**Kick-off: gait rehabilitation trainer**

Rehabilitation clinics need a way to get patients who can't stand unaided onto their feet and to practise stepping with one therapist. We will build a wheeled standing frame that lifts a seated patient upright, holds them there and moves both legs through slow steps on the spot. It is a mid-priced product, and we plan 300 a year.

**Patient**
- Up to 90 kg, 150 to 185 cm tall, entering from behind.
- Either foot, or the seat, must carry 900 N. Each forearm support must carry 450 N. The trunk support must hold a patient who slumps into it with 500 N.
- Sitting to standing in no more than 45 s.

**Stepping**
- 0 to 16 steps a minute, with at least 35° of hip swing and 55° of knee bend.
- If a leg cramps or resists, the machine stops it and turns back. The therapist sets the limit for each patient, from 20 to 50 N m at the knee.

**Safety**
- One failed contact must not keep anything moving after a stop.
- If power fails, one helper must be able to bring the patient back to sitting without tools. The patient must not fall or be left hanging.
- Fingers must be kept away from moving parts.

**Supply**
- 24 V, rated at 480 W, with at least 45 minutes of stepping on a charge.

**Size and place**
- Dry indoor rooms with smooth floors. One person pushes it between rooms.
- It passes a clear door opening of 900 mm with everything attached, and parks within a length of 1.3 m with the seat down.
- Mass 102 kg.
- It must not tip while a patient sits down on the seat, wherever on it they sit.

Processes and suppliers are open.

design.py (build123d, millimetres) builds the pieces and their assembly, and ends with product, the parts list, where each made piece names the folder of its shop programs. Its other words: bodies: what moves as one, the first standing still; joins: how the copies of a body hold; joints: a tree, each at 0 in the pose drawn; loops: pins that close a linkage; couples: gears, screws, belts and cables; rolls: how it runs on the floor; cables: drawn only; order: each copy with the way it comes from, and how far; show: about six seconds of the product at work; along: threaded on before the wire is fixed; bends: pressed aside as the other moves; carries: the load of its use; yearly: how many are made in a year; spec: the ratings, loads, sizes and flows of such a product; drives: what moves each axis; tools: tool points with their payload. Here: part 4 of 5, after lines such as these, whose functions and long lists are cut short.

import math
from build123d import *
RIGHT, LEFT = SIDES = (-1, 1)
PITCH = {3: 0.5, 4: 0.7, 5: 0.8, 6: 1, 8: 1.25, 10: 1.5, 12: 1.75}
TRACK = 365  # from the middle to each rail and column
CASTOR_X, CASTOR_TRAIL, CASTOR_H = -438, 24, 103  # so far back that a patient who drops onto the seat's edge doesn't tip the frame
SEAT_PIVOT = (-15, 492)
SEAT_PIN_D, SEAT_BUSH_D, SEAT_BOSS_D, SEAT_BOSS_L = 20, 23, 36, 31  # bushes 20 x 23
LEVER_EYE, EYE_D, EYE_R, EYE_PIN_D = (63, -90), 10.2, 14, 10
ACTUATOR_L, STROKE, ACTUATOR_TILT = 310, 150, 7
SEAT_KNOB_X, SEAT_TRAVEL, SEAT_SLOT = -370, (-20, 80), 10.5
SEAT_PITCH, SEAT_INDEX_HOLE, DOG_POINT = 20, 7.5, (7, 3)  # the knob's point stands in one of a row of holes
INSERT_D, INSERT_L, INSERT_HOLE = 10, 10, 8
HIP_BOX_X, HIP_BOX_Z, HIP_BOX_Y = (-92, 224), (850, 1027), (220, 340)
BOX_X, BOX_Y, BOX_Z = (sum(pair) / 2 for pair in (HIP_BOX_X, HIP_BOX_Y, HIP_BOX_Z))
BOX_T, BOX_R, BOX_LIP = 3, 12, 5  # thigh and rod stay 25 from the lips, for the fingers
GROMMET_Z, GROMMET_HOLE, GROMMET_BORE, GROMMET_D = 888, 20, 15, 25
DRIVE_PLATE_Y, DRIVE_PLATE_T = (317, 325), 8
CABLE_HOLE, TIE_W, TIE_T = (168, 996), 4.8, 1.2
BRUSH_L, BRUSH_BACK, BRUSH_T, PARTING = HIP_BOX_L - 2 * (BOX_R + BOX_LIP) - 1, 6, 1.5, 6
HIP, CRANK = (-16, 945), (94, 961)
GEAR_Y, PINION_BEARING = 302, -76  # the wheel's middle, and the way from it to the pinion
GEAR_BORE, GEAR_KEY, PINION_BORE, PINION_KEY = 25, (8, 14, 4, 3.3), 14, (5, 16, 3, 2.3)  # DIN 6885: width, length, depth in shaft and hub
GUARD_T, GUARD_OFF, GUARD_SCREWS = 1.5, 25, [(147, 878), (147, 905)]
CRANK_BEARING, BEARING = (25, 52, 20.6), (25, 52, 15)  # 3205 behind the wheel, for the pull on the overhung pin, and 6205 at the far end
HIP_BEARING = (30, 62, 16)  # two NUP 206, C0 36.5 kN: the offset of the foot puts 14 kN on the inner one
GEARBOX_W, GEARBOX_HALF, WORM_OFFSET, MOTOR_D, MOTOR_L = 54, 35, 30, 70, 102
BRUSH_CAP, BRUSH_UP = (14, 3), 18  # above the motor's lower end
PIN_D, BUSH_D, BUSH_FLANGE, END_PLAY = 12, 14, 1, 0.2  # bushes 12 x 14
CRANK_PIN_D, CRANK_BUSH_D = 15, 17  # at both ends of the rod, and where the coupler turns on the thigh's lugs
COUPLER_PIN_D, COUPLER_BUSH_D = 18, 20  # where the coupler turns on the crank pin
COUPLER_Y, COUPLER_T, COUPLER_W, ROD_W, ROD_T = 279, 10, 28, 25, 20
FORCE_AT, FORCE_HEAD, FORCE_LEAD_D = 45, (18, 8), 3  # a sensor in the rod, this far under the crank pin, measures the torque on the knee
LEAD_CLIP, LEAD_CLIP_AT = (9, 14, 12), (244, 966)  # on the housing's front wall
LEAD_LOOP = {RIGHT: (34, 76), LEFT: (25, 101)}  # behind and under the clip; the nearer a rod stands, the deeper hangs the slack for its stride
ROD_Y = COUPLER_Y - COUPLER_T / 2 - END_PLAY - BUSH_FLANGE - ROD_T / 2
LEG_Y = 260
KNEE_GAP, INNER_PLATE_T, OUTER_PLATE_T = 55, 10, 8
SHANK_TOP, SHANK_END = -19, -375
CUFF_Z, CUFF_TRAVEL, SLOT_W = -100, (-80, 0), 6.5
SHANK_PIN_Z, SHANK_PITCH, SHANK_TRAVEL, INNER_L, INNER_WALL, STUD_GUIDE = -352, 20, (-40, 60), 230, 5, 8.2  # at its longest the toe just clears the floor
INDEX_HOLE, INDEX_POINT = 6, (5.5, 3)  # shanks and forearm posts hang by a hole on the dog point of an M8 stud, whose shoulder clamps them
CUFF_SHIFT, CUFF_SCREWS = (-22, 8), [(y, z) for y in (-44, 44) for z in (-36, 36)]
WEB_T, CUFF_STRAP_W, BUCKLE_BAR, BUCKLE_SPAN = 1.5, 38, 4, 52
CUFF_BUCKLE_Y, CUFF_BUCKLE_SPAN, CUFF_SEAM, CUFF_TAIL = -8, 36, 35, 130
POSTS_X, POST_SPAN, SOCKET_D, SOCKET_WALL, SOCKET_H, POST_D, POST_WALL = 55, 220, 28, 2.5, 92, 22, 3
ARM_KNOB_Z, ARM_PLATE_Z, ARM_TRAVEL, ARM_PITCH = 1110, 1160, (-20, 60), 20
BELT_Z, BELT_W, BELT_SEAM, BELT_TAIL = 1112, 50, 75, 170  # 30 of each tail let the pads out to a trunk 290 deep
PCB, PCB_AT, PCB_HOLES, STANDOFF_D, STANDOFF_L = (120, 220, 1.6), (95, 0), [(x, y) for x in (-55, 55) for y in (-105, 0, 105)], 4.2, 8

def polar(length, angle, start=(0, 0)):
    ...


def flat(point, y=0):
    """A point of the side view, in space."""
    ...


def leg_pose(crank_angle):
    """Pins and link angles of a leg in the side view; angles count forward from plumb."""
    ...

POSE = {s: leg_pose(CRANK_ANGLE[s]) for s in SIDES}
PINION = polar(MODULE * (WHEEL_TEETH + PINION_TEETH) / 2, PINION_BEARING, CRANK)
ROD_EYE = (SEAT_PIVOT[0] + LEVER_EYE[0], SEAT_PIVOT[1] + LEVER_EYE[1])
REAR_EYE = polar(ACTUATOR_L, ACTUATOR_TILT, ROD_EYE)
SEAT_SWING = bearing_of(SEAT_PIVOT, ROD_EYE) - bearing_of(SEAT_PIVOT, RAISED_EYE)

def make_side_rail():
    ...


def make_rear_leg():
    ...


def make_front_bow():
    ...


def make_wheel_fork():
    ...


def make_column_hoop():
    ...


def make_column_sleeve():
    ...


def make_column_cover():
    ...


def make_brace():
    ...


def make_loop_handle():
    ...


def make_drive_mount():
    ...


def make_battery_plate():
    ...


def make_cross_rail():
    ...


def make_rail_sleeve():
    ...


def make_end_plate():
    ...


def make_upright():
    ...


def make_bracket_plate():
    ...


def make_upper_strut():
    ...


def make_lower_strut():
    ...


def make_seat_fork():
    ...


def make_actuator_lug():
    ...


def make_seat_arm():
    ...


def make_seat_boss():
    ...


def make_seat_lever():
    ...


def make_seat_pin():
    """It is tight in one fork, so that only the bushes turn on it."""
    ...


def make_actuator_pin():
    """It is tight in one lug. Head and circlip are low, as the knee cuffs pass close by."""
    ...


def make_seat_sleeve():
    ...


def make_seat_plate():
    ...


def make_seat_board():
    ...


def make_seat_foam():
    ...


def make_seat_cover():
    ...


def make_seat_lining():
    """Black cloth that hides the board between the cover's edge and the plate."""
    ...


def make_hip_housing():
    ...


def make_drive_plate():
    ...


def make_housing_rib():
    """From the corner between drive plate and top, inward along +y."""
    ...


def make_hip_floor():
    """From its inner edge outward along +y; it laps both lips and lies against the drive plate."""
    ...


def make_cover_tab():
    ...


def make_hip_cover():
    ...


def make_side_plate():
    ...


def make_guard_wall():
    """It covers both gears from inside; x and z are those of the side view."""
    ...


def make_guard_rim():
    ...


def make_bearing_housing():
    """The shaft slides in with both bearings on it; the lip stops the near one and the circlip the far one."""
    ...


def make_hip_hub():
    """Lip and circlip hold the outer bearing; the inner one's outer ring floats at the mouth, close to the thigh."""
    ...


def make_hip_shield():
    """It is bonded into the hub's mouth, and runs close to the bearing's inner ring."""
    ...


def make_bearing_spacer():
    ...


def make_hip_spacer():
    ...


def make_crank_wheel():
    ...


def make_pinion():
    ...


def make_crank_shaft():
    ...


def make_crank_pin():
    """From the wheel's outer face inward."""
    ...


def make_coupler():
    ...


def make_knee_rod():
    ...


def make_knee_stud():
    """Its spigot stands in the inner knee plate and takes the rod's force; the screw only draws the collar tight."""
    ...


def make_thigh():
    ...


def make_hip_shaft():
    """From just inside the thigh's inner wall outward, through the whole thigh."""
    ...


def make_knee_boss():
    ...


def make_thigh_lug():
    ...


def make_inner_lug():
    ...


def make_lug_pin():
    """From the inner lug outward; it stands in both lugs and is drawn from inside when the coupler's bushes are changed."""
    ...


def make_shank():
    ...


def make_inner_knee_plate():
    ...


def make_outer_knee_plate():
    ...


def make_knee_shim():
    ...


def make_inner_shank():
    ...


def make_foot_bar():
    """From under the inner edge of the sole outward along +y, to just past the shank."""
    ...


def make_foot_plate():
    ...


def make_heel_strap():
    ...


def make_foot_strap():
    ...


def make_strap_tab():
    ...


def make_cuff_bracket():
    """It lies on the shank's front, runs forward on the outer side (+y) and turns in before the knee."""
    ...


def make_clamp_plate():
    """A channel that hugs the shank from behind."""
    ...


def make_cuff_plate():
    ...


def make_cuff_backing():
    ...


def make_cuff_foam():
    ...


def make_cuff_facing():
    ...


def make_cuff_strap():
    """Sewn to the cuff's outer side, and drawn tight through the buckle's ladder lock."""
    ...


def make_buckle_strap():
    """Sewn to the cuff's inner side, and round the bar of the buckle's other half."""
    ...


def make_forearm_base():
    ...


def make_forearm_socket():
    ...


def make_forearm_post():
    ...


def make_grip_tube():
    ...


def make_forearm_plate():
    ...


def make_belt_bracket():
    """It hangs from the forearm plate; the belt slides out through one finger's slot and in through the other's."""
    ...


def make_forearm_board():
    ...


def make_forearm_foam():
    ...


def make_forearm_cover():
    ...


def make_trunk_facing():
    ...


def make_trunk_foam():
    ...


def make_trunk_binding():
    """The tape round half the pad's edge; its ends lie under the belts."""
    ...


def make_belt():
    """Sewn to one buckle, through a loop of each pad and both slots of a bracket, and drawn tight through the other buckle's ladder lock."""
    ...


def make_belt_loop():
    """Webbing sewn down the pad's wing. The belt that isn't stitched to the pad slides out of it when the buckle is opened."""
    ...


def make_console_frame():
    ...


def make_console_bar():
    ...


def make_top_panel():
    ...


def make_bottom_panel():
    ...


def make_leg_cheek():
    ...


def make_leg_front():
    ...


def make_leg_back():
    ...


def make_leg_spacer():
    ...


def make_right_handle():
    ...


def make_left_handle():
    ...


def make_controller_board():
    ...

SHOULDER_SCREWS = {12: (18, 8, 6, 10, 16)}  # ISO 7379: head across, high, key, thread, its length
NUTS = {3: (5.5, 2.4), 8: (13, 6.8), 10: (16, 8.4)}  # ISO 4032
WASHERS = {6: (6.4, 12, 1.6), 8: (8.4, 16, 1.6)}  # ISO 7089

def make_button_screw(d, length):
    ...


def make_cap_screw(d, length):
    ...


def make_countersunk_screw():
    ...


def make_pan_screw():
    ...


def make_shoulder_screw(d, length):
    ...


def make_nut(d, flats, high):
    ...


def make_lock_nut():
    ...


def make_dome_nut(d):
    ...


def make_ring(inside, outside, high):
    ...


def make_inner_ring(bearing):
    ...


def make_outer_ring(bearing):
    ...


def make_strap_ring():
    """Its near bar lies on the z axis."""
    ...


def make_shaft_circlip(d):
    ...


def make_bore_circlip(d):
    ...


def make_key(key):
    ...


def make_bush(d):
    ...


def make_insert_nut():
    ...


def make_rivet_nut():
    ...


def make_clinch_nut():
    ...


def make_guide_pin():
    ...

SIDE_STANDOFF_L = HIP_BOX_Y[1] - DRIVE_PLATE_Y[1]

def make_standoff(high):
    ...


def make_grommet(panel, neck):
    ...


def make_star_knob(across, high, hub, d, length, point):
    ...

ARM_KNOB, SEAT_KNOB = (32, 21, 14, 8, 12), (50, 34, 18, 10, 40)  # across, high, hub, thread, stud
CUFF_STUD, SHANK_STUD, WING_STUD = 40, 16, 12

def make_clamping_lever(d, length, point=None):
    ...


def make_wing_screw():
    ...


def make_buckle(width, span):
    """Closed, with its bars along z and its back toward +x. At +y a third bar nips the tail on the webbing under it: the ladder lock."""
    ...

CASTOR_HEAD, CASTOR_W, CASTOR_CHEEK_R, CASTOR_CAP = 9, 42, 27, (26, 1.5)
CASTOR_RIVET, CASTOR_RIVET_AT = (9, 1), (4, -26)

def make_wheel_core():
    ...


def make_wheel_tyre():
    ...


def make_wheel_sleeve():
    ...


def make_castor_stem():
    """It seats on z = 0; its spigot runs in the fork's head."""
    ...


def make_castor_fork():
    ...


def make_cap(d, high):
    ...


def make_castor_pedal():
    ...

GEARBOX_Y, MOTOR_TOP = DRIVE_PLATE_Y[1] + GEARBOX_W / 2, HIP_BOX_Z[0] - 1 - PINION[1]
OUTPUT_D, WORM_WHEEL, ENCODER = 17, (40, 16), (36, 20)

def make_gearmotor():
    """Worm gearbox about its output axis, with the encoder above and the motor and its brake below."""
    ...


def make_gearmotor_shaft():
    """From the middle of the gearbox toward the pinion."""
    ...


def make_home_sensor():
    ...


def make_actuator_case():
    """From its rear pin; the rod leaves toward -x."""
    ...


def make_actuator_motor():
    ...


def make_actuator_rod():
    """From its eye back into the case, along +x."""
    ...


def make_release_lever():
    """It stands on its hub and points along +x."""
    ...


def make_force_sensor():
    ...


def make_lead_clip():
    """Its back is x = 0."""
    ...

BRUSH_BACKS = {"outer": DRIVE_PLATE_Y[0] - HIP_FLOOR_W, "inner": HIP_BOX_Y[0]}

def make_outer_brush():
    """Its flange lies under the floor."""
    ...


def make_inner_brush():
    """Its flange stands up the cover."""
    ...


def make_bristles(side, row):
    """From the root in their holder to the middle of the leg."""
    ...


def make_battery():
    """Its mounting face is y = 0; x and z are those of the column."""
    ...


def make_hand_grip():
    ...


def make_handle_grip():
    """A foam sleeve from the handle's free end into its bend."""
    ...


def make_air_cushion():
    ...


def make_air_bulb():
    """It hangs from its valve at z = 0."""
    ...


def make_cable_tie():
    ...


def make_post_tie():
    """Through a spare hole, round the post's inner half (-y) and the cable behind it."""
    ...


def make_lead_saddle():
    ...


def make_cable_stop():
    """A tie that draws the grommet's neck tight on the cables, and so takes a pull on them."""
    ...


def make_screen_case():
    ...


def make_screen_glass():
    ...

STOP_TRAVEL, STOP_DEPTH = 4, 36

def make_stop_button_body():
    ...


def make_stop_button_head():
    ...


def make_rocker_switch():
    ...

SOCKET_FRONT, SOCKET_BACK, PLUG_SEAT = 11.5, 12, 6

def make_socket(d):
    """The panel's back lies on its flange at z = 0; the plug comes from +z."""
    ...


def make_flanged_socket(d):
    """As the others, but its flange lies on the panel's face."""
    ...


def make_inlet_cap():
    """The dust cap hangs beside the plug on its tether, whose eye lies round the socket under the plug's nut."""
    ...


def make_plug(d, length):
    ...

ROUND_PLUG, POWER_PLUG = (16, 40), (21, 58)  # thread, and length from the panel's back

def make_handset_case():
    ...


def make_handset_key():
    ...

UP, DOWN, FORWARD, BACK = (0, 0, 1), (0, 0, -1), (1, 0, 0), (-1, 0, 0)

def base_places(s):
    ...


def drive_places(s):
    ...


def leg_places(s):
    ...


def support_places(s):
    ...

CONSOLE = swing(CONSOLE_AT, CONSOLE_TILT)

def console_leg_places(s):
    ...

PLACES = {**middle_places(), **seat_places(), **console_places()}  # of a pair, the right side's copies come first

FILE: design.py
for limb in (base_places, drive_places, leg_places, support_places, console_leg_places):
    for side in SIDES:
        for piece, spots in limb(side).items():
            PLACES[piece] = PLACES.get(piece, []) + spots


def placed(piece, name):
    return [place * piece for place in PLACES[name]]


if __name__ == "__main__":
    assembly = Compound(children=[
        *placed(make_side_rail(), "Side rail"),  # Side rail
        *placed(make_column_hoop(), "Column hoop"),  # Column hoop
        *placed(make_column_sleeve(), "Column sleeve"),  # Column sleeve
        *placed(make_brace(), "Brace"),  # Brace
        *placed(make_loop_handle(), "Loop handle"),  # Loop handle
        *placed(make_drive_mount(), "Drive mount"),  # Drive mount
        *placed(make_wheel_fork(), "Wheel fork"),  # Wheel fork
        *placed(make_rear_leg(), "Rear leg"),  # Rear leg
        *placed(make_button_screw(6, 16), "Rear leg screw"),  # Rear leg screw
        *placed(make_front_bow(), "Front bow"),  # Front bow
        *placed(make_button_screw(8, 60), "Splice bolt"),  # Splice bolt
        *placed(make_ring(*WASHERS[8]), "Splice washer"),  # Splice washer
        *placed(make_dome_nut(8), "Splice nut"),  # Splice nut
        *placed(make_wheel_sleeve(), "Wheel sleeve"),  # Wheel sleeve
        *placed(make_wheel_core(), "Wheel core"),  # Wheel core
        *placed(make_wheel_tyre(), "Wheel tyre"),  # Wheel tyre
        *placed(make_button_screw(8, 55), "Axle bolt"),  # Axle bolt
        *placed(make_lock_nut(), "Axle nut"),  # Axle nut
        *placed(make_castor_stem(), "Castor stem"),  # Castor stem
        *placed(make_castor_fork(), "Castor fork"),  # Castor fork
        *placed(make_castor_pedal(), "Castor pedal"),  # Castor pedal
        *placed(make_cap(*CASTOR_CAP), "Castor cap"),  # Castor cap
        *placed(make_cap(*CASTOR_RIVET), "Castor rivet"),  # Castor rivet
        *placed(make_wheel_core(), "Castor core"),  # Castor core
        *placed(make_wheel_tyre(), "Castor tyre"),  # Castor tyre
        *placed(make_rivet_nut(), "Cover nut"),  # Cover nut
        *placed(make_column_cover(), "Column cover"),  # Column cover
        *placed(make_button_screw(4, 12), "Cover screw"),  # Cover screw
        *placed(make_rivet_nut(), "Battery plate nut"),  # Battery plate nut
        *placed(make_battery_plate(), "Battery plate"),  # Battery plate
        *placed(make_battery(), "Battery"),  # Battery
        *placed(make_button_screw(4, 8), "Battery screw"),  # Battery screw
        *placed(make_button_screw(4, 12), "Battery plate screw"),  # Battery plate screw
        *placed(make_cross_rail(), "Cross rail"),  # Cross rail
        *placed(make_rail_sleeve(), "Rail sleeve"),  # Rail sleeve
        *placed(make_end_plate(), "End plate"),  # End plate
        *placed(make_upright(), "Upright"),  # Upright
        *placed(make_button_screw(8, 40), "End bolt"),  # End bolt
        *placed(make_ring(*WASHERS[8]), "End washer"),  # End washer
        *placed(make_dome_nut(8), "End nut"),  # End nut
        *placed(make_cable_tie(), "Cable tie"),  # Cable tie
        *placed(make_post_tie(), "Post tie"),  # Post tie
        *placed(make_bracket_plate(), "Bracket plate"),  # Bracket plate
        *placed(make_upper_strut(), "Upper strut"),  # Upper strut
        *placed(make_lower_strut(), "Lower strut"),  # Lower strut
        *placed(make_seat_fork(), "Seat fork"),  # Seat fork
        *placed(make_actuator_lug(), "Actuator lug"),  # Actuator lug
        *placed(make_button_screw(6, 40), "Bracket bolt"),  # Bracket bolt
        *placed(make_ring(*WASHERS[6]), "Bracket washer"),  # Bracket washer
        *placed(make_dome_nut(6), "Bracket nut"),  # Bracket nut
        *placed(make_seat_arm(), "Seat arm"),  # Seat arm
        *placed(make_seat_boss(), "Seat boss"),  # Seat boss
        *placed(make_seat_lever(), "Seat lever"),  # Seat lever
        *placed(make_bush(SEAT_PIN_D), "Seat bush"),  # Seat bush
        *placed(make_seat_pin(), "Seat pin"),  # Seat pin
        *placed(make_shaft_circlip(SEAT_PIN_D), "Seat pin circlip"),  # Seat pin circlip
        *placed(make_actuator_case(), "Actuator case"),  # Actuator case
        *placed(make_actuator_motor(), "Actuator motor"),  # Actuator motor
        *placed(make_actuator_rod(), "Actuator rod"),  # Actuator rod
        *placed(make_release_lever(), "Lowering lever"),  # Lowering lever
        *placed(make_actuator_pin(), "Actuator pin"),  # Actuator pin
        *placed(make_shaft_circlip(EYE_PIN_D), "Actuator circlip"),  # Actuator circlip
        *placed(make_seat_sleeve(), "Seat sleeve"),  # Seat sleeve
        *placed(make_seat_plate(), "Seat plate"),  # Seat plate
        *placed(make_nut(10, *NUTS[10]), "Seat weld nut"),  # Seat weld nut
        *placed(make_star_knob(*SEAT_KNOB, DOG_POINT), "Seat knob"),  # Seat knob
        *placed(make_seat_board(), "Seat board"),  # Seat board
        *placed(make_seat_foam(), "Seat foam"),  # Seat foam
        *placed(make_seat_cover(), "Seat cover"),  # Seat cover
        *placed(make_seat_lining(), "Seat lining"),  # Seat lining
        *placed(make_insert_nut(), "Seat insert"),  # Seat insert
        *placed(make_button_screw(6, 12), "Seat pad screw"),  # Seat pad screw
        *placed(make_hip_housing(), "Hip housing"),  # Hip housing
        *placed(make_drive_plate(), "Drive plate"),  # Drive plate
        *placed(make_cover_tab(), "Cover tab"),  # Cover tab
        *placed(make_housing_rib(), "Housing rib"),  # Housing rib
        *placed(make_hip_floor(), "Hip floor"),  # Hip floor
        *placed(make_outer_brush(), "Outer brush"),  # Outer brush
        *placed(make_bristles(RIGHT, "outer"), "Right outer bristles"),  # Right outer bristles
        *placed(make_bristles(LEFT, "outer"), "Left outer bristles"),  # Left outer bristles
        *placed(make_button_screw(4, 6), "Outer brush screw"),  # Outer brush screw
        *placed(make_inner_brush(), "Inner brush"),  # Inner brush
        *placed(make_bristles(RIGHT, "inner"), "Right inner bristles"),  # Right inner bristles
        *placed(make_bristles(LEFT, "inner"), "Left inner bristles"),  # Left inner bristles
        *placed(make_button_screw(4, 6), "Inner brush screw"),  # Inner brush screw
        *placed(make_lead_clip(), "Lead clip"),  # Lead clip
        *placed(make_clinch_nut(), "Clinch nut"),  # Clinch nut
        *placed(make_cap_screw(8, 20), "Mount screw"),  # Mount screw
        *placed(make_hip_hub(), "Hip hub"),  # Hip hub
        *placed(make_cap_screw(6, 16), "Hub screw"),  # Hub screw
        *placed(make_outer_ring(HIP_BEARING), "Hip outer ring"),  # Hip outer ring
        *placed(make_inner_ring(HIP_BEARING), "Hip inner ring"),  # Hip inner ring
        *placed(make_hip_spacer(), "Hip spacer"),  # Hip spacer
        *placed(make_bore_circlip(HIP_BEARING[1]), "Hub circlip"),  # Hub circlip
        *placed(make_hip_shield(), "Hip shield"),  # Hip shield
        *placed(make_bearing_housing(), "Bearing housing"),  # Bearing housing
        *placed(make_cap_screw(6, 14), "Flange screw"),  # Flange screw
        *placed(make_outer_ring(CRANK_BEARING), "Crank outer ring"),  # Crank outer ring
        *placed(make_inner_ring(CRANK_BEARING), "Crank inner ring"),  # Crank inner ring
        *placed(make_outer_ring(BEARING), "Bearing outer ring"),  # Bearing outer ring
        *placed(make_inner_ring(BEARING), "Bearing inner ring"),  # Bearing inner ring
        *placed(make_bearing_spacer(), "Bearing spacer"),  # Bearing spacer
        *placed(make_bore_circlip(BEARING[1]), "Bore circlip"),  # Bore circlip
        *placed(make_crank_wheel(), "Crank wheel"),  # Crank wheel
        *placed(make_crank_shaft(), "Crank shaft"),  # Crank shaft
        *placed(make_key(GEAR_KEY), "Crank key"),  # Crank key
        *placed(make_crank_pin(), "Crank pin"),  # Crank pin
        *placed(make_shaft_circlip(BEARING[0]), "Crank shaft circlip"),  # Crank shaft circlip
        *placed(make_shaft_circlip(CRANK_PIN_D), "Crank pin circlip"),  # Crank pin circlip
        *placed(make_gearmotor(), "Gearmotor"),  # Gearmotor
        *placed(make_cap(*BRUSH_CAP), "Brush cap"),  # Brush cap
        *placed(make_release_lever(), "Freewheel lever"),  # Freewheel lever
        *placed(make_gearmotor_shaft(), "Gearmotor shaft"),  # Gearmotor shaft
        *placed(make_cap_screw(6, 60), "Motor screw"),  # Motor screw
        *placed(make_pinion(), "Pinion"),  # Pinion
        *placed(make_key(PINION_KEY), "Pinion key"),  # Pinion key
        *placed(make_shaft_circlip(PINION_BORE), "Pinion circlip"),  # Pinion circlip
        *placed(make_home_sensor(), "Home sensor"),  # Home sensor
        *placed(make_nut(8, 13, 4), "Sensor nut"),  # Sensor nut
        *placed(make_grommet(BOX_T, TIE_W), "Grommet"),  # Grommet
        *placed(make_grommet(DRIVE_PLATE_T, 0), "Plate grommet"),  # Plate grommet
        *placed(make_cable_stop(), "Cable stop"),  # Cable stop
        *placed(make_standoff(GUARD_OFF), "Guard standoff"),  # Guard standoff
        *placed(make_guard_wall(), "Guard wall"),  # Guard wall
        *placed(make_guard_rim(), "Guard rim"),  # Guard rim
        *placed(make_button_screw(4, 8), "Guard screw"),  # Guard screw
        *placed(make_standoff(SIDE_STANDOFF_L), "Side standoff"),  # Side standoff
        *placed(make_side_plate(), "Side plate"),  # Side plate
        *placed(make_button_screw(4, 8), "Side screw"),  # Side screw
        *placed(make_hip_cover(), "Hip cover"),  # Hip cover
        *placed(make_countersunk_screw(), "Hip cover screw"),  # Hip cover screw
        *placed(make_air_cushion(), "Air cushion"),  # Air cushion
        *placed(make_air_bulb(), "Air bulb"),  # Air bulb
        *placed(make_thigh(), "Thigh"),  # Thigh
        *placed(make_hip_shaft(), "Hip shaft"),  # Hip shaft
        *placed(make_shaft_circlip(HIP_BEARING[0]), "Hip circlip"),  # Hip circlip
        *placed(make_knee_boss(), "Knee boss"),  # Knee boss
        *placed(make_bush(PIN_D), "Knee bush"),  # Knee bush
        *placed(make_thigh_lug(), "Thigh lug"),  # Thigh lug
        *placed(make_inner_lug(), "Inner lug"),  # Inner lug
        *placed(make_lug_pin(), "Lug pin"),  # Lug pin
        *placed(make_button_screw(5, 6), "Lug screw"),  # Lug screw
        *placed(make_coupler(), "Coupler"),  # Coupler
        *placed(make_bush(COUPLER_PIN_D), "Crank bush"),  # Crank bush
        *placed(make_bush(CRANK_PIN_D), "Coupler bush"),  # Coupler bush
        *placed(make_knee_rod(), "Knee rod"),  # Knee rod
        *placed(make_force_sensor(), "Force sensor"),  # Force sensor
        *placed(make_bush(CRANK_PIN_D), "Rod bush"),  # Rod bush
        *placed(make_knee_stud(), "Knee stud"),  # Knee stud
        *placed(make_shaft_circlip(CRANK_PIN_D), "Stud circlip"),  # Stud circlip
        *placed(make_ring(*WASHERS[8]), "Stud washer"),  # Stud washer
        *placed(make_button_screw(8, 16), "Stud screw"),  # Stud screw
        *placed(make_shoulder_screw(PIN_D, KNEE_GAP + INNER_PLATE_T), "Knee screw"),  # Knee screw
        *placed(make_dome_nut(10), "Knee nut"),  # Knee nut
        *placed(make_shank(), "Shank"),  # Shank
        *placed(make_knee_shim(), "Knee shim"),  # Knee shim
        *placed(make_inner_knee_plate(), "Inner knee plate"),  # Inner knee plate
        *placed(make_outer_knee_plate(), "Outer knee plate"),  # Outer knee plate
        *placed(make_button_screw(8, 80), "Knee plate bolt"),  # Knee plate bolt
        *placed(make_dome_nut(8), "Knee plate nut"),  # Knee plate nut
        *placed(make_nut(8, *NUTS[8]), "Shank weld nut"),  # Shank weld nut
        *placed(make_clamping_lever(8, SHANK_STUD, INDEX_POINT), "Shank lever"),  # Shank lever
        *placed(make_button_screw(4, 8), "Shank stop screw"),  # Shank stop screw
        *placed(make_inner_shank(), "Inner shank"),  # Inner shank
        *placed(make_foot_bar(), "Foot bar"),  # Foot bar
        *placed(make_foot_plate(), "Foot plate"),  # Foot plate
        *placed(make_countersunk_screw(), "Foot screw"),  # Foot screw
        *placed(make_heel_strap(), "Heel strap"),  # Heel strap
        *placed(make_foot_strap(), "Foot strap"),  # Foot strap
        *placed(make_strap_tab(), "Strap tab"),  # Strap tab
        *placed(make_strap_ring(), "Strap ring"),  # Strap ring
        *placed(make_cuff_bracket(), "Cuff bracket"),  # Cuff bracket
        *placed(make_guide_pin(), "Guide pin"),  # Guide pin
        *placed(make_clamp_plate(), "Clamp plate"),  # Clamp plate
        *placed(make_clamping_lever(6, CUFF_STUD), "Cuff lever"),  # Cuff lever
        *placed(make_cuff_plate(), "Cuff plate"),  # Cuff plate
        *placed(make_wing_screw(), "Wing screw"),  # Wing screw
        *placed(make_cuff_foam(), "Cuff foam"),  # Cuff foam
        *placed(make_cuff_facing(), "Cuff facing"),  # Cuff facing
        *placed(make_cuff_backing(), "Cuff backing"),  # Cuff backing
        *placed(make_button_screw(4, 12), "Cuff screw"),  # Cuff screw
        *placed(make_cuff_strap(), "Cuff strap"),  # Cuff strap
        *placed(make_buckle_strap(), "Buckle strap"),  # Buckle strap
        *placed(make_buckle(CUFF_STRAP_W, CUFF_BUCKLE_SPAN), "Cuff buckle"),  # Cuff buckle
        *placed(make_forearm_base(), "Forearm base"),  # Forearm base
        *placed(make_button_screw(6, 12), "Forearm base screw"),  # Forearm base screw
        *placed(make_forearm_socket(), "Forearm socket"),  # Forearm socket
        *placed(make_nut(8, *NUTS[8]), "Forearm weld nut"),  # Forearm weld nut
        *placed(make_star_knob(*ARM_KNOB, INDEX_POINT), "Forearm knob"),  # Forearm knob
        *placed(make_button_screw(4, 6), "Post stop screw"),  # Post stop screw
        *placed(make_forearm_post(), "Forearm post"),  # Forearm post
        *placed(make_forearm_plate(), "Forearm plate"),  # Forearm plate
        *placed(make_belt_bracket(), "Belt bracket"),  # Belt bracket
        *placed(make_grip_tube(), "Grip tube"),  # Grip tube
        *placed(make_hand_grip(), "Hand grip"),  # Hand grip
        *placed(make_forearm_board(), "Forearm board"),  # Forearm board
        *placed(make_forearm_foam(), "Forearm foam"),  # Forearm foam
        *placed(make_forearm_cover(), "Forearm cover"),  # Forearm cover
        *placed(make_insert_nut(), "Forearm insert"),  # Forearm insert
        *placed(make_button_screw(6, 16), "Forearm pad screw"),  # Forearm pad screw
        *placed(make_trunk_foam(), "Trunk foam"),  # Trunk foam
        *placed(make_trunk_facing(), "Trunk facing"),  # Trunk facing
        *placed(make_trunk_binding(), "Trunk binding"),  # Trunk binding
        *placed(make_belt(), "Belt"),  # Belt
        *placed(make_belt_loop(), "Belt loop"),  # Belt loop
        *placed(make_buckle(BELT_W, BUCKLE_SPAN), "Belt buckle"),  # Belt buckle
        *placed(make_console_frame(), "Console frame"),  # Console frame
        *placed(make_console_bar(), "Console bar"),  # Console bar
        *placed(make_top_panel(), "Top panel"),  # Top panel
        *placed(make_leg_cheek(), "Leg cheek"),  # Leg cheek
        *placed(make_leg_front(), "Leg front"),  # Leg front
        *placed(make_leg_back(), "Leg back"),  # Leg back
        *placed(make_leg_spacer(), "Leg spacer"),  # Leg spacer
        *placed(make_right_handle(), "Right handle"),  # Right handle
        *placed(make_left_handle(), "Left handle"),  # Left handle
        *placed(make_handle_grip(), "Handle grip"),  # Handle grip
        *placed(make_button_screw(8, 80), "Console bolt"),  # Console bolt
        *placed(make_dome_nut(8), "Console nut"),  # Console nut
        *placed(make_rivet_nut(), "Panel nut"),  # Panel nut
        *placed(make_bottom_panel(), "Bottom panel"),  # Bottom panel
        *placed(make_button_screw(4, 12), "Panel screw"),  # Panel screw
        *placed(make_ring(3, STANDOFF_D, STANDOFF_L), "Board standoff"),  # Board standoff
        *placed(make_controller_board(), "Controller board"),  # Controller board
        *placed(make_pan_screw(), "Board screw"),  # Board screw
        *placed(make_screen_case(), "Screen case"),  # Screen case
        *placed(make_screen_glass(), "Screen glass"),  # Screen glass
        *placed(make_nut(3, *NUTS[3]), "Screen nut"),  # Screen nut
        *placed(make_stop_button_body(), "Stop button body"),  # Stop button body
        *placed(make_stop_button_head(), "Stop button head"),  # Stop button head
        *placed(make_ring(22, 29, 6), "Stop button nut"),  # Stop button nut
        *placed(make_rocker_switch(), "Power switch"),  # Power switch
        *placed(make_socket(ROUND_PLUG[0]), "Motor socket"),  # Motor socket
        *placed(make_socket(ROUND_PLUG[0]), "Signal socket"),  # Signal socket
        *placed(make_socket(ROUND_PLUG[0]), "Seat socket"),  # Seat socket
        *placed(make_flanged_socket(ROUND_PLUG[0]), "Handset socket"),  # Handset socket
        *placed(make_nut(ROUND_PLUG[0], 18, 2), "Socket nut"),  # Socket nut
        *placed(make_plug(*ROUND_PLUG), "Motor plug"),  # Motor plug
        *placed(make_plug(*ROUND_PLUG), "Signal plug"),  # Signal plug
        *placed(make_plug(*ROUND_PLUG), "Seat plug"),  # Seat plug
        *placed(make_plug(*ROUND_PLUG), "Handset plug"),  # Handset plug
        *placed(make_flanged_socket(POWER_PLUG[0]), "Power inlet"),  # Power inlet
        *placed(make_inlet_cap(), "Inlet cap"),  # Inlet cap
        *placed(make_pan_screw(), "Socket screw"),  # Socket screw
        *placed(make_lead_saddle(), "Lead saddle"),  # Lead saddle
        *placed(make_pan_screw(), "Saddle screw"),  # Saddle screw
        *placed(make_plug(*POWER_PLUG), "Power plug"),  # Power plug
        *placed(make_handset_case(), "Handset case"),  # Handset case
        *placed(make_handset_key(), "Handset key"),  # Handset key
    ])


# ---------------------------------------------------------------- the product

STEEL, STRONG, SHEET, SHAFTING, ALLOY = "mild steel S235", "structural steel S355", "steel DC01", "steel C45", "alloy steel 42CrMo4"
WHITE, VINYL, CLOTH = "white paint", "#17171a plastic", "black rubber"
SIDE_NAMES = {RIGHT: "right", LEFT: "left"}
USER_KG = 90


def made(folder, material=STEEL, finish=WHITE, **more):
    return {"folder": folder, "material": material, "finish": finish, **more}


def standard(name, finish="zinc steel"):
    return {"bought": name, "finish": finish}


def unit(name, material, finish, grams, *threads, **more):
    return {"bought": name, "material": material, "finish": finish, "grams": grams, **({"threads": list(threads)} if threads else {}), **more}


def male(d, start, end, pitch=None):
    return {"male": True, "d": d, "pitch": pitch or PITCH[d], "from": [0, 0, start], "to": [0, 0, end]}


def tapped(d, mouth, inward, pitch=None):
    return {"male": False, "d": d, "pitch": pitch or PITCH[d], "from": list(mouth), "to": [a + b for a, b in zip(mouth, inward)]}


def circlip(name, grams):
    return unit(name, "spring steel", "blackened spring steel", grams, flexible=True)


def bush(size, grams):
    return unit(f"flanged composite bush {size}", "mild steel strip with sintered bronze and PTFE lining", "tin-plated steel", grams)


def shoulder_screw(d, length, grams):
    thread, long = SHOULDER_SCREWS[d][3:]
    return unit(f"shoulder screw {d} x {length}, M{thread}, ISO 7379, 12.9", "alloy steel 12.9", "blackened steel", grams, male(thread, 0, -long))


def locked_screw(d, length, grams):
    return unit(f"button head screw ISO 7380 M{d} x {length}, 10.9, with a thread lock patch to DIN 267-27", "alloy steel 10.9", "zinc steel", grams, male(d, 0, -length))


def lever(d, length, grams, point=""):
    return unit(f"ratchet lever with an M{d} x {length} stud{point}, 45 mm long", "mild steel", "black paint", grams, male(d, 0, -length))


def ring(bearing, grams):
    return unit(bearing, "bearing steel 100Cr6", "bright steel", grams)


def sewn(folder):
    return made(folder, "fabric", CLOTH, flexible=True)


def bristles(brush):
    return unit(brush, "PA6", "black plastic", 9, flexible=True)


def pillar(high, grams):
    return unit(f"brass pillar M4, male and female, {high} high", "brass", "brass", grams, male(4, 0, -8), tapped(4, (0, 0, high), (0, 0, -8)))


def socket(name, d, finish, grams):
    return unit(name, "zinc alloy" if finish == "nickel" else "PA66", finish, grams, male(d, 0, SOCKET_FRONT, 1))


def plug(name, d, finish, grams):
    return unit(name, "zinc alloy" if finish == "nickel" else "PA66", finish, grams, tapped(d, (0, 0, PLUG_SEAT), (0, 0, SOCKET_FRONT - PLUG_SEAT), 1))


GEARMOTOR = "worm gear motor 24 V 150 W, 3000 rpm, 100:1, 15 N m, with Hall encoder, spring-applied brake and freewheel lever, as for wheelchairs"
ACTUATOR = "electric linear actuator for patient lifts 24 V, 6000 N, 5 mm/s, stroke 150, self-locking, push only, with end switches, end-stop signal and damped quick release"
CASTOR = "medical swivel castor 75 x 26, M12 stem, with total-lock brake, 100 kg"
FRONT_WHEEL = "ball-bearing wheel 75 x 26, polyurethane tyre, for an M8 axle, 100 kg"
TOUCH_SCREEN = "7 inch serial touch screen, 24 V 4 W, stud mounted"
STOP_BUTTON = "emergency stop button 22 mm, 30 mm low head, twist release, 2 NC"
HAND_CONTROL = "wired handset with ten keys on five lines and a magnet in its back"
AIR_CUSHION = "inflatable air cushion 256 x 152, vinyl covered, self-adhesive back"
OUTER_BRUSH, INNER_BRUSH = (f"strip brush {BRUSH_L} long, 0.25 nylon bristles {high} high, in a {shape} aluminium holder" for high, shape in ((33, "straight"), (34, "right-angle")))
INLET = "SP21 flanged panel socket, 2 pins, 30 A, with dust cap"
CIRCLIP_15 = circlip("shaft circlip DIN 471 15 x 1, groove 14.3 x 1.1", 0.7)
BEARING_NUP206, BEARING_6205 = "cylindrical roller bearing NUP 206, 30 x 62 x 16", "sealed ball bearing 6205-2RS, 25 x 52 x 15"
BEARING_3205 = "sealed double-row angular contact ball bearing 3205-2RS, 25 x 52 x 20.6"
RIVET_NUT = unit("blind rivet nut M4, reduced head, sheet 0.5-3, steel", "zinc steel", "zinc steel", 1.1, tapped(4, (0, 0, -5.5), (0, 0, -4.5)))
CABLE_TIE = unit("cable tie 4.8 x 200, nylon, 220 N", "PA66", "black plastic", 1.2, flexible=True)
BUSH_12, BUSH_15, BUSH_18 = bush("12 x 14 x 9, flange 20", 4), bush("15 x 17 x 9, flange 23", 5), bush("18 x 20 x 12, flange 26, shortened to 9", 6)
INSERT = unit("screw-in insert nut M6 x 10 for wood", "zinc alloy", "zinc", 2, male(INSERT_D, 0, -INSERT_L, -2.5), tapped(6, (0, 0, 0), (0, 0, -INSERT_L)))


def copies(names, side=None):
    """The copies of the pieces named, of one side or all; "Knee bush-2" is the second on that side."""
    found = []
    for name in names.split(", "):
        name, _, number = name.partition("-")
        count = len(PLACES[name])
        numbers = range(count) if side is None or count == 1 else range(count // 2) if side == RIGHT else range(count // 2, count)
        found += [f"{name}-{k + 1}" for k in (numbers[int(number) - 1 : int(number)] if number else numbers)]
    return found


def place_of(copy):
    name, number = copy.split("-")
    return PLACES[name][int(number) - 1]


def spot(place, point=(0, 0, 0)):
    return [round(v, 3) for v in (place * Pos(*point)).position]


def way_of(place, way=UP):
    return [round(v, 6) for v in (place * Pos(*way)).position - place.position]


def joined(how, one, others):
    """Each copy is joined to the one of the other piece that it belongs to."""
    pairs = []
    for other in others.split(", "):
        a, b = copies(one), copies(other)
        count = max(len(a), len(b))
        pairs += [[a[k * len(a) // count], b[k * len(b) // count], how] for k in range(count)]
    return pairs


def side_joined(how, one, others):
    return [[a, b, how] for s in SIDES for a in copies(one, s) for b in copies(others, s)]


JOINS = [
    *joined("weld", "Side rail", "Column hoop, Brace, Wheel fork"),
    *joined("weld", "Column hoop", "Brace, Loop handle, Drive mount, Column sleeve"),
    *joined("weld", "Cross rail", "Rail sleeve"),
    *[[rail, other, "weld"] for rail in copies("Cross rail") for other in copies("End plate, Upright")],
    *joined("weld", "Bracket plate", "Upper strut, Lower strut, Actuator lug"),
    *joined("weld", "Upper strut", "Lower strut, Seat fork"),
    *joined("weld", "Lower strut", "Actuator lug"),
    *joined("weld", "Seat arm", "Seat boss, Seat lever"),
    *joined("weld", "Seat sleeve", "Seat plate, Seat weld nut"),
    *joined("weld", "Hip housing", "Drive plate, Cover tab, Housing rib, Hip floor"),  # short stitches round the drive plate, which is machined before and bolted flat to the jig
    *joined("weld", "Drive plate", "Housing rib, Hip floor"),

    *joined("weld", "Thigh", "Hip shaft, Knee boss, Thigh lug, Inner lug"),
    *joined("weld", "Guard wall", "Guard rim"),
    *joined("weld", "Shank", "Shank weld nut, Knee shim"),
    *side_joined("weld", "Inner knee plate", "Knee shim-1"),  # one bead runs over the shim onto the shank
    *joined("weld", "Foot bar", "Inner shank"),  # a fillet of 5 all round
    *joined("weld", "Forearm socket", "Forearm base, Forearm weld nut"),
    *joined("weld", "Forearm plate", "Forearm post, Belt bracket, Grip tube"),
    *joined("weld", "Console frame", "Console bar, Top panel, Leg cheek-1, Leg cheek-4"),
    *joined("weld", "Console bar", "Top panel, Leg cheek-2, Leg cheek-3"),
    *joined("weld", "Leg cheek", "Leg front, Leg back"),
    *joined("weld", "Leg back", "Leg spacer"),
    ["Right handle-1", "Leg back-1", "weld"],
    ["Left handle-1", "Leg back-2", "weld"],
    *joined("press", "Seat boss", "Seat bush"),
    ["Seat fork-1", "Seat pin-1", "press"],
    ["Actuator lug-1", "Actuator pin-1", "press"],
    ["Seat lever-1", "Actuator pin-2", "press"],
    *joined("press", "Knee boss", "Knee bush"),
    *joined("press", "Coupler", "Crank bush, Coupler bush"),
    *joined("press", "Knee rod", "Rod bush, Force sensor"),
    *joined("press", "Crank wheel", "Crank shaft, Crank pin"),
    *joined("press", "Hip shaft", "Hip inner ring"),
    *joined("press", "Crank shaft", "Crank inner ring, Bearing inner ring"),
    *joined("press", "Hip housing", "Clinch nut"),
    *joined("press", "Cuff bracket", "Guide pin"),
    *joined("press", "Bottom panel", "Board standoff"),
    *[[copies(f"{row.title()} brush", s)[0], f"{SIDE_NAMES[s].title()} {row} bristles-1", "crimp"] for s in SIDES for row in BRUSH_BACKS],
    *joined("crimp", "Column hoop", "Cover nut"),  # rivet nuts are upset behind the wall
    *[["Column hoop-1", nut, "crimp"] for nut in copies("Battery plate nut")],
    *[["Console bar-1" if k < 3 else "Console frame-1", nut, "crimp"] for k, nut in enumerate(copies("Panel nut"))],
    *joined("press", "Grip tube", "Hand grip"),  # the foam grips are stretched over their tubes
    ["Right handle-1", "Handle grip-1", "press"],
    ["Left handle-1", "Handle grip-2", "press"],
    *joined("snap", "Bore circlip", "Bearing housing"),
    *joined("snap", "Hub circlip", "Hip hub"),
    *joined("snap", "Seat pin circlip", "Seat pin"),
    *joined("snap", "Actuator circlip", "Actuator pin"),
    *joined("snap", "Crank shaft circlip", "Crank shaft"),
    *joined("snap", "Crank pin circlip", "Crank pin"),
    *joined("snap", "Pinion circlip", "Gearmotor shaft"),
    *joined("snap", "Hip circlip", "Hip shaft"),
    *joined("snap", "Stud circlip", "Knee stud"),
    *joined("snap", "Hip housing", "Grommet"),
    *joined("snap", "Drive plate", "Plate grommet"),
    *joined("snap", "Bottom panel", "Power switch"),
    *joined("glue", "Seat board", "Seat foam, Seat cover, Seat lining"),  # the three covers are stapled as well
    *joined("glue", "Forearm board", "Forearm foam, Forearm cover"),
    *joined("glue", "Hip cover", "Air cushion"),
    *joined("glue", "Hip hub", "Hip shield"),
    *joined("glue", "Hip housing", "Lead clip"),
    *joined("glue", "Trunk facing", "Trunk foam"),
    *joined("glue", "Cuff facing", "Cuff foam"),
    # Each belt and foot strap has one sewn eye, and a free tail in a ladder lock or a ring.
    *joined("tie", "Foot plate", "Heel strap, Foot strap, Strap tab"),  # laid round its bars
    # A pad is stitched to one belt only; the other belt's buckle half pulls out through its loop, and the pad swings aside.
    *[[copies("Trunk binding", s)[0], copies("Belt", s)[0], "sew"] for s in SIDES],
    *joined("sew", "Trunk facing", "Belt loop, Trunk binding"),
    *joined("sew", "Cuff facing", "Cuff strap, Buckle strap"),
    *[[tie, "Cross rail-1", "tie"] for tie in copies("Cable tie")],
    *joined("tie", "Cable stop", "Grommet"),
    *joined("tie", "Post tie", "Column hoop"),
    ["Handset case-1", "Leg cheek-4", "magnet"],
]

SIDE_BODIES = {
    "crank": "Crank wheel, Crank shaft, Crank key, Crank pin, Crank shaft circlip, Crank pin circlip, Crank inner ring, Bearing spacer, Bearing inner ring",
    "motor shaft": "Gearmotor shaft, Pinion, Pinion key, Pinion circlip",
    "coupler": "Coupler, Crank bush, Coupler bush",
    "rod": "Knee rod, Rod bush, Force sensor",
    "thigh": "Thigh, Hip shaft, Hip circlip, Knee boss, Knee bush, Thigh lug, Inner lug, Lug pin, Lug screw, Hip inner ring, Hip spacer",
    "shank": "Shank, Knee shim, Inner knee plate, Outer knee plate, Knee plate bolt, Knee plate nut, Knee screw, Knee nut, Knee stud, Stud circlip, Stud washer, Stud screw, Shank weld nut, Shank stop screw",
    "shank lever": "Shank lever",
    "foot": "Inner shank, Foot bar, Foot plate, Foot screw, Heel strap, Foot strap, Strap tab, Strap ring",
    "cuff bracket": "Cuff bracket, Guide pin, Clamp plate, Cuff lever",
    "cuff": "Cuff plate, Wing screw, Cuff foam, Cuff facing, Cuff backing, Cuff screw, Cuff strap, Buckle strap, Cuff buckle",
    "air bulb": "Air bulb",
    "rear knob": "Forearm knob-1",
    "front knob": "Forearm knob-2",
    "castor": "Castor fork, Castor pedal, Castor cap, Castor rivet",  # the pedal works the brake inside the castor
    "rear wheel": "Castor core, Castor tyre",
    "front wheel": "Wheel core, Wheel tyre",
}
BODIES = {
    "frame": copies("Side rail"),
    **{f"{SIDE_NAMES[s]} {body}": copies(names, s) for s in SIDES for body, names in SIDE_BODIES.items()},
    "seat arm": copies("Seat arm, Seat boss, Seat bush, Seat lever, Actuator pin-2, Actuator circlip-2"),
    "seat pad": copies("Seat sleeve, Seat plate, Seat weld nut, Seat board, Seat foam, Seat cover, Seat lining, Seat insert, Seat pad screw"),
    "seat knob": copies("Seat knob"),
    "actuator": copies("Actuator case, Actuator motor, Lowering lever"),  # this lever and the freewheel levers work clutches inside their units
    "actuator rod": copies("Actuator rod"),
    "forearm supports": copies("Forearm post, Forearm plate, Belt bracket, Grip tube, Hand grip, Forearm board, Forearm foam, Forearm cover, Forearm insert, Forearm pad screw, Trunk foam, Trunk facing, Trunk binding, Belt, Belt loop, Belt buckle"),
    "stop button": copies("Stop button head"),
}

FORWARD_SWING = [0, -1, 0]  # about this axis a hanging link swings forward
STRIDE = [leg_pose(step / 2) for step in range(720)]
HIP_RANGE = [end(pose["thigh"] for pose in STRIDE) for end in (min, max)]
KNEE_RANGE = [end(pose["thigh"] - pose["shank"] for pose in STRIDE) for end in (min, max)]


INDEX_RELEASE, SEAT_RELEASE = 3 * 360, 2.5 * 360  # the turns that draw a dog point out of its hole
KNOBS = {f"{SIDE_NAMES[s]} {end} knob": knob for s in SIDES for end, knob in zip(("rear", "front"), copies("Forearm knob", s))}


def joint(name, kind, on, moves, at, axis, **more):
    return {"name": name, "type": kind, "on": on, "moves": moves, "at": list(at), "axis": list(axis), **more}


def side_joints(s):
    n, pose, y, one = SIDE_NAMES[s], POSE[s], s * LEG_Y, lambda name: copies(name, s)[0]
    shank, bent = place_of(one("Shank")), pose["thigh"] - pose["shank"]
    return [
        joint(f"{n} crank", "hinge", "frame", f"{n} crank", flat(CRANK, s * GEAR_Y), FORWARD_SWING),
        joint(f"{n} motor shaft", "hinge", "frame", f"{n} motor shaft", flat(PINION, s * GEAR_Y), FORWARD_SWING),
        joint(f"{n} coupler", "hinge", f"{n} crank", f"{n} coupler", flat(pose["pin"], s * COUPLER_Y), FORWARD_SWING),
        joint(f"{n} rod", "hinge", f"{n} crank", f"{n} rod", flat(pose["pin"], s * ROD_Y), FORWARD_SWING),
        # The linkage ends the hip's and the knee's swing; they have no stops.
        joint(f"{n} hip", "hinge", "frame", f"{n} thigh", flat(HIP, y), FORWARD_SWING, range=[round(end - pose["thigh"], 2) for end in HIP_RANGE]),
        joint(f"{n} knee", "hinge", f"{n} thigh", f"{n} shank", flat(pose["knee"], y), (0, 1, 0), range=[round(end - bent, 2) for end in KNEE_RANGE]),
        joint(f"{n} shank lever", "screw", f"{n} shank", f"{n} shank lever", spot(place_of(one("Shank lever"))), way_of(shank, BACK), pitch=PITCH[8], range=[0, 360 * SHANK_STUD / PITCH[8]], comes_out=True),
        joint(f"{n} shank length", "slide", f"{n} shank", f"{n} foot", spot(shank, (0, 0, SHANK_END)), way_of(shank), range=list(SHANK_TRAVEL), after={f"{n} shank lever": INDEX_RELEASE}, holds_by=[one("Shank lever"), one("Inner shank")]),
        joint(f"{n} cuff height", "slide", f"{n} shank", f"{n} cuff bracket", spot(shank, (0, 0, CUFF_Z)), way_of(shank), range=list(CUFF_TRAVEL), holds_by=[one("Clamp plate"), one("Shank")]),
        joint(f"{n} cuff shift", "slide", f"{n} cuff bracket", f"{n} cuff", spot(place_of(one("Wing screw"))), (0, s, 0), range=list(CUFF_SHIFT), holds_by=[one("Cuff plate"), one("Cuff bracket")]),
        joint(f"{n} air bulb", "ball", "frame", f"{n} air bulb", spot(place_of(one("Air bulb"))), UP, slack=True),  # it dangles on its hose
        joint(f"{n} castor", "hinge", "frame", f"{n} castor", (CASTOR_X, s * TRACK, CASTOR_H), UP),
        joint(f"{n} rear wheel", "hinge", f"{n} castor", f"{n} rear wheel", spot(place_of(one("Castor core"))), (0, 1, 0)),
        joint(f"{n} front wheel", "hinge", "frame", f"{n} front wheel", spot(place_of(one("Wheel core"))), (0, 1, 0)),
    ]


JOINTS = [
    *side_joints(RIGHT),
    *side_joints(LEFT),
    joint("seat", "hinge", "frame", "seat arm", flat(SEAT_PIVOT), (0, 1, 0), range=[0, round(SEAT_SWING, 2)]),
    joint("actuator swing", "hinge", "frame", "actuator", flat(REAR_EYE), FORWARD_SWING),
    joint("seat lift", "slide", "actuator", "actuator rod", flat(ROD_EYE), flat(polar(-1, ACTUATOR_TILT)), range=[0, STROKE]),
    joint("seat knob", "screw", "seat pad", "seat knob", spot(place_of("Seat knob-1")), DOWN, pitch=PITCH[10], range=[0, round(360 * SEAT_KNOB[4] / PITCH[10])], comes_out=True),
    joint("seat slide", "slide", "seat arm", "seat pad", spot(place_of("Seat sleeve-1")), FORWARD, range=list(SEAT_TRAVEL), after={"seat knob": SEAT_RELEASE}, holds_by=["Seat knob-1", "Seat arm-1"]),
    *[joint(name, "screw", "frame", name, spot(place_of(knob)), way_of(place_of(knob)), pitch=PITCH[8], range=[0, 360 * ARM_KNOB[4] / PITCH[8]], comes_out=True) for name, knob in KNOBS.items()],
    joint("forearm height", "slide", "frame", "forearm supports", (POSTS_X, 0, ARM_KNOB_Z), UP, range=list(ARM_TRAVEL), after=dict.fromkeys(KNOBS, INDEX_RELEASE), holds_by=["Forearm knob-1", "Forearm post-1"]),
    joint("stop button", "slide", "frame", "stop button", spot(place_of("Stop button head-1")), way_of(CONSOLE, DOWN), range=[0, STOP_TRAVEL], holds_by=["Stop button head-1", "Stop button body-1"]),
]


def put(names, side=None, way=None, travel=40):
    return [{"put": copies(names, side), **({"from": list(way), "travel": travel} if way else {})}]


def fit(names, side=None, travel=40):
    """Copies that come in against their own z axes, or along them if the travel is negative; one step a direction."""
    steps = {}
    for copy in copies(names, side):
        steps.setdefault(tuple(way_of(place_of(copy), UP if travel > 0 else DOWN)), []).append(copy)
    return [{"put": alike, "from": list(way), "travel": abs(travel)} for way, alike in steps.items()]


def laid(how, names, side=None):
    return [{"put": [copy], "in_place": how} for copy in copies(names, side)]


def group(name, steps, way=None, travel=40, **more):
    """Built aside, then put in."""
    return [{"group": name, "steps": sum(steps, [])}, {"put": [f"@{name}"], **({"from": list(way), "travel": travel} if way else {}), **more}]


def side_frame(s, way=None):
    return group(f"{SIDE_NAMES[s]} side frame", [
        put("Side rail", s), put("Column hoop", s, UP), fit("Column sleeve", s), put("Brace", s, UP), put("Loop handle", s, BACK), put("Drive mount", s, (0, -s, 0)), put("Wheel fork", s, DOWN),
    ], way, 100)


def running_gear(s):
    return [
        *put("Rear leg", s, BACK, 100), *fit("Rear leg screw", s),
        *put("Castor stem, Castor fork, Castor pedal, Castor cap, Castor rivet, Castor core, Castor tyre", s, DOWN),
        *put("Wheel sleeve, Wheel core, Wheel tyre", s, DOWN, 80), *fit("Axle bolt", s, 70), *fit("Axle nut", s),
    ]


def bearing(name, s, way, number=1):
    return put(f"{name} outer ring-{number}, {name} inner ring-{number}", s, way, 80)


def hip_drive(s):
    n, inward, outward = SIDE_NAMES[s], (0, -s, 0), (0, s, 0)
    return group(f"{n} hip drive", [
        put("Hip housing", s), fit("Clinch nut", s, 10), put("Drive plate", s, outward), put("Housing rib", s, DOWN), put("Hip floor", s, inward), put("Cover tab", s, inward),
        put("Bearing housing", s, inward, 100), fit("Flange screw", s),
        # The bearings are pressed on by their inner rings, and the wheel with the shaft's far end on the press's table.
        group(f"{n} crank shaft", [
            put("Crank shaft", s), bearing("Crank", s, outward), fit("Bearing spacer", s, 70), bearing("Bearing", s, outward), fit("Crank shaft circlip", s, 20),
        ], outward, 120), fit("Bore circlip", s, 20),
        fit("Crank key", s, 10), group(f"{n} crank", [put("Crank wheel", s), put("Crank pin", s, inward)], inward, 120),
        fit("Home sensor", s), fit("Sensor nut", s, 50),
        group(f"{n} gearmotor", [put("Gearmotor, Brush cap, Freewheel lever, Gearmotor shaft", s), fit("Pinion key", s, 10), fit("Pinion", s), fit("Pinion circlip", s, 10)], outward, 80), fit("Motor screw", s, 70),
        fit("Grommet, Plate grommet", s, 15), fit("Side standoff", s, 20), put("Side plate", s, outward), fit("Side screw", s),
        put("Lead clip", s, BACK), put(f"Outer brush, {n.title()} outer bristles", s, DOWN), fit("Outer brush screw", s),
    ], inward, 120) + [
        *fit("Mount screw", s, 130), *fit("Guard standoff", s, 110),
        *group(f"{n} guard", [put("Guard wall", s), put("Guard rim", s, outward)], inward, 120), *fit("Guard screw", s, 80),
    ]


def hip_cover(s):
    n, outward = SIDE_NAMES[s], (0, s, 0)
    return group(f"{n} hip cover", [put("Hip cover", s), put(f"Inner brush, {n.title()} inner bristles", s, outward), fit("Inner brush screw", s)], (0, -s, 0), 60)


def leg(s):
    n, inward, outward, shank = SIDE_NAMES[s], (0, -s, 0), (0, s, 0), place_of(copies("Shank", s)[0])
    thigh = place_of(copies("Thigh", s)[0])
    return [
        # The hip's bearings are pressed on by their inner rings at the bench, and the thigh is bolted in by its hub.
        *group(f"{n} thigh", [
            put("Thigh", s), put("Hip shaft", s, way_of(thigh)), put("Knee boss", s, way_of(thigh, DOWN)), put("Thigh lug", s, outward), put("Inner lug", s, inward), fit("Knee bush", s),
            put("Hip shield", s, outward, 60), bearing("Hip", s, outward, 2), put("Hip spacer", s, outward),
            group(f"{n} hip hub", [put("Hip hub", s), bearing("Hip", s, inward), fit("Hub circlip", s)], outward, 70), fit("Hip circlip", s, 20),
        ], inward, 140),
        *fit("Hub screw", s, 100),
        *group(f"{n} coupler", [put("Coupler", s), fit("Crank bush, Coupler bush", s)], inward, 90, turn={"at": list(flat(POSE[s]["pin"])), "axis": FORWARD_SWING, "angle": 40}),
        *fit("Lug pin", s, -70), *fit("Lug screw", s),
        *group(f"{n} rod", [put("Knee rod", s), fit("Rod bush, Force sensor", s), fit("Knee stud", s, -50), fit("Stud circlip", s, 10)], inward, 100),
        *fit("Crank pin circlip", s, 10),
        *group(f"{n} shank", [
            put("Shank", s), fit("Shank weld nut", s), put("Knee shim-1", s, inward), put("Knee shim-2", s, outward), put("Inner knee plate", s, inward),
            group(f"{n} foot", [
                put("Foot bar", s), fit("Inner shank", s), fit("Foot plate", s), fit("Foot screw", s), laid("threaded", "Strap tab", s), put("Strap ring", s, way_of(shank)), laid("threaded", "Heel strap, Foot strap", s),
            ], way_of(shank, DOWN), 120),
            fit("Shank lever", s, 50), fit("Shank stop screw", s),
            group(f"{n} cuff", [
                put("Cuff foam", s), put("Cuff backing", s, way_of(shank, FORWARD)), laid("wound", "Cuff facing", s),
                put("Cuff buckle", s, way_of(shank, BACK)), laid("threaded", "Buckle strap, Cuff strap", s),
                put("Cuff plate", s, way_of(shank, FORWARD)),
                group(f"{n} cuff bracket", [put("Cuff bracket", s), fit("Guide pin", s)], way_of(shank), 120), fit("Wing screw, Cuff screw", s),
            ], way_of(shank, FORWARD), 120),
            put("Clamp plate", s, way_of(shank, BACK)), fit("Cuff lever", s, 50),
        ], inward, 60),
        *fit("Stud washer", s), *fit("Stud screw", s),
        *put("Outer knee plate", s, outward, 30), *fit("Knee screw", s, 90), *fit("Knee nut", s, 20), *fit("Knee plate bolt", s, 90), *fit("Knee plate nut", s, 20),
    ]


def upholstery(kind, s=None):
    return group(f"{kind.lower()} pad" if s is None else f"{SIDE_NAMES[s]} {kind.lower()} pad", [put(f"{kind} board", s), fit(f"{kind} insert", s), fit(f"{kind} foam", s), fit(f"{kind} cover", s, 80)], UP)


def forearm_support(s):
    n = SIDE_NAMES[s]
    return [
        *group(f"{n} forearm base", [put("Forearm base", s), fit("Forearm socket", s), fit("Forearm weld nut", s)], UP), *fit("Forearm base screw", s),
        *group(f"{n} forearm support", [
            put("Forearm plate", s), put("Forearm post", s, DOWN), put("Belt bracket", s, DOWN), put("Grip tube", s, UP),
            upholstery("Forearm", s), fit("Forearm pad screw", s), fit("Hand grip", s, 140),
        ], UP, 130),
        *fit("Forearm knob", s, 60), *fit("Post stop screw", s, 20),
    ]


def console_leg(s):
    return group(f"{SIDE_NAMES[s]} console leg", [
        put("Leg back", s), fit("Leg spacer", s), put("Leg front", s, FORWARD), put("Leg cheek-1", s, (0, -1, 0)), put("Leg cheek-2", s, (0, 1, 0)), put(f"{SIDE_NAMES[s].title()} handle", None, FORWARD),
    ], way_of(CONSOLE, BACK), 240)


CONSOLE_UP, CONSOLE_DOWN = way_of(CONSOLE), way_of(CONSOLE, DOWN)
# Each weldment is coated before anything is fitted to it. Medium thread locker goes on the castors' stems and on every screw of the hip drives and legs that isn't set by hand.
ORDER = [
    *side_frame(RIGHT), *put("Front bow", None, FORWARD, 100), *side_frame(LEFT, BACK),
    *fit("Splice bolt", None, 70), *fit("Splice washer"), *fit("Splice nut"),
    *running_gear(RIGHT), *running_gear(LEFT),
    *group("cross frame", [put("Cross rail-1"), put("Upright", None, UP), put("Cross rail-2", None, UP), put("End plate", None, BACK), fit("Rail sleeve")], FORWARD, 160),
    *fit("End bolt", None, 50), *fit("End washer"), *fit("End nut"),
    *fit("Battery plate nut", None, 20), *group("battery", [put("Battery"), put("Battery plate", None, (0, 1, 0)), fit("Battery screw")], (0, 1, 0), 60), *fit("Battery plate screw"),
    *group("console", [
        put("Console frame"), put("Console bar", None, CONSOLE_UP, 60), put("Top panel", None, CONSOLE_UP), console_leg(RIGHT), console_leg(LEFT),
        [{"put": [f"Handle grip-{k + 1}"], "along": f"{SIDE_NAMES[s].title()} handle-1"} for k, s in enumerate(SIDES)],
        put("Screen case, Screen glass", None, CONSOLE_UP), fit("Screen nut"), put("Stop button body, Stop button head", None, CONSOLE_UP, 50), fit("Stop button nut", None, 50),
        fit("Panel nut", None, 20),
        group("bottom panel", [
            put("Bottom panel"), fit("Board standoff", None, -20), fit("Motor socket, Signal socket, Seat socket", None, -30), fit("Socket nut", None, 20), fit("Power switch", None, 20),
            fit("Handset socket"), fit("Power inlet, Inlet cap"), fit("Socket screw"), fit("Lead saddle"), fit("Saddle screw"),
            fit("Controller board"), fit("Board screw"),
        ], CONSOLE_DOWN),
        fit("Panel screw"),
    ], FORWARD, 100),
    *fit("Console bolt", None, 90), *[{"put": copies("Console nut", s), "path": [[-30, 0, 0], [0, s * 60, 0]]} for s in SIDES],
    *hip_drive(RIGHT), *hip_drive(LEFT), *leg(RIGHT), *leg(LEFT),
    *group("seat bracket", [
        put("Bracket plate"), put("Upper strut", None, BACK), put("Lower strut", None, DOWN),
        put("Seat fork-1, Actuator lug-1", None, (0, -1, 0)), put("Seat fork-2, Actuator lug-2", None, (0, 1, 0)),
    ], BACK, 60),
    *fit("Bracket bolt", None, 50), *fit("Bracket washer"), *fit("Bracket nut"),
    *group("seat arm", [put("Seat arm"), put("Seat boss", None, UP), put("Seat lever-1", None, (0, -1, 0)), put("Seat lever-2", None, (0, 1, 0)), fit("Seat bush")], BACK, 120),
    *fit("Seat pin", None, -60), *fit("Seat pin circlip", None, 10),
    *put("Actuator case, Actuator motor, Actuator rod, Lowering lever", None, DOWN, 80), *fit("Actuator pin", None, -60), *fit("Actuator circlip", None, 10),
    *group("seat", [put("Seat sleeve"), fit("Seat weld nut"), fit("Seat plate"), upholstery("Seat"), fit("Seat pad screw"), put("Seat lining", None, DOWN)], BACK, 260), *fit("Seat knob", None, 50),
    *fit("Motor plug, Signal plug, Seat plug, Handset plug, Power plug", None, 20), *laid("tied", "Cable tie, Post tie, Cable stop"),
    *hip_cover(RIGHT), *hip_cover(LEFT), *fit("Hip cover screw"), *fit("Air cushion"), *put("Air bulb", None, UP, 120),
    *fit("Cover nut", None, 20), *put("Column cover", RIGHT, (0, -1, 0)), *put("Column cover", LEFT, (0, 1, 0)), *fit("Cover screw"),
    *forearm_support(RIGHT), *forearm_support(LEFT),
    *[step for s in SIDES for step in group("back pad" if s == RIGHT else "chest pad", [put("Trunk foam", s), put("Trunk facing", s, (s, 0, 0)), *[[{"put": [half], "from": [s, 0, 0], "travel": 40}] for half in copies("Trunk binding", s)], put("Belt loop", s, (s, 0, 0))], (s, 0, 0))],
    *put("Belt buckle", RIGHT, BACK), *put("Belt buckle", LEFT, FORWARD), *laid("threaded", "Belt"),
    *put("Handset case, Handset key", None, (0, 1, 0)),
]


def cable(d, *points, finish="black rubber"):
    """Through (place, direction) on the frame, or (body, place, direction)."""
    return {"d": d, "finish": finish, "through": [[point[0] if len(point) == 3 else "frame", [round(v, 2) for v in point[-2]], list(point[-1])] for point in points]}


def plug_end(copy, length=ROUND_PLUG[1]):
    return spot(place_of(copy), (0, 0, length)), CONSOLE_DOWN


def into_hip(s, start, sag, lane):
    """From a plug in a slack loop through the grommet, up the housing's front wall and out through the drive plate."""
    (x, y, _), (aside, up), (hole_x, hole_z), outward = start[0], lane, CABLE_HOLE, (0, s, 0)
    return [
        start,
        ((x - 62, (y + s * BOX_Y) / 2, GROMMET_Z - sag), BACK),
        *[((HIP_BOX_X[1] + step, s * (BOX_Y + aside), GROMMET_Z + up), BACK) for step in (8, -BOX_T - 3 - TIE_W)],
        ((hole_x + 12 + up, s * (BOX_Y + aside), GROMMET_Z + 32), UP),
        ((hole_x + up, s * (BOX_Y + aside), hole_z - 32), UP),
        *[((hole_x + up, s * y, hole_z - aside), outward) for y in (DRIVE_PLATE_Y[0] - 3, DRIVE_PLATE_Y[1] + 3)],
    ]


def force_lead(s):
    """From the sensor in a slack loop ahead of the rod to its clip, then out through the drive plate to the encoder's cap."""
    rod, (hole_x, hole_z), (clip_y, clip_z), (behind, under) = place_of(copies("Knee rod", s)[0]), CABLE_HOLE, LEAD_CLIP_AT, LEAD_LOOP[s]
    clip_x, cap = HIP_BOX_X[1] - BOX_T - LEAD_CLIP[0] / 2, (PINION[0] + WORM_OFFSET, GEARBOX_Y)
    entry, encoder_z = polar(ENCODER[0] / 2, -45, cap), PINION[1] + GEARBOX_HALF + ENCODER[1] / 2
    return cable(
        FORCE_LEAD_D, (f"{SIDE_NAMES[s]} rod", spot(rod, (FORCE_AT, -s * (ROD_T + FORCE_HEAD[1]) / 2, FORCE_HEAD[0] / 2)), way_of(rod)),
        ((clip_x - behind, s * clip_y, clip_z - under), FORWARD), *[((clip_x, s * clip_y, clip_z + k * LEAD_CLIP[2] / 2), UP) for k in SIDES],
        *[((hole_x + 5.8, s * y, hole_z + 0.6), (0, s, 0)) for y in (DRIVE_PLATE_Y[0] - 6, DRIVE_PLATE_Y[1] + 3)],
        ((hole_x + 12, s * (DRIVE_PLATE_Y[1] + 16), hole_z - 22), DOWN), ((entry[0], s * entry[1], encoder_z), (-0.7, s * 0.7, 0)),
    )
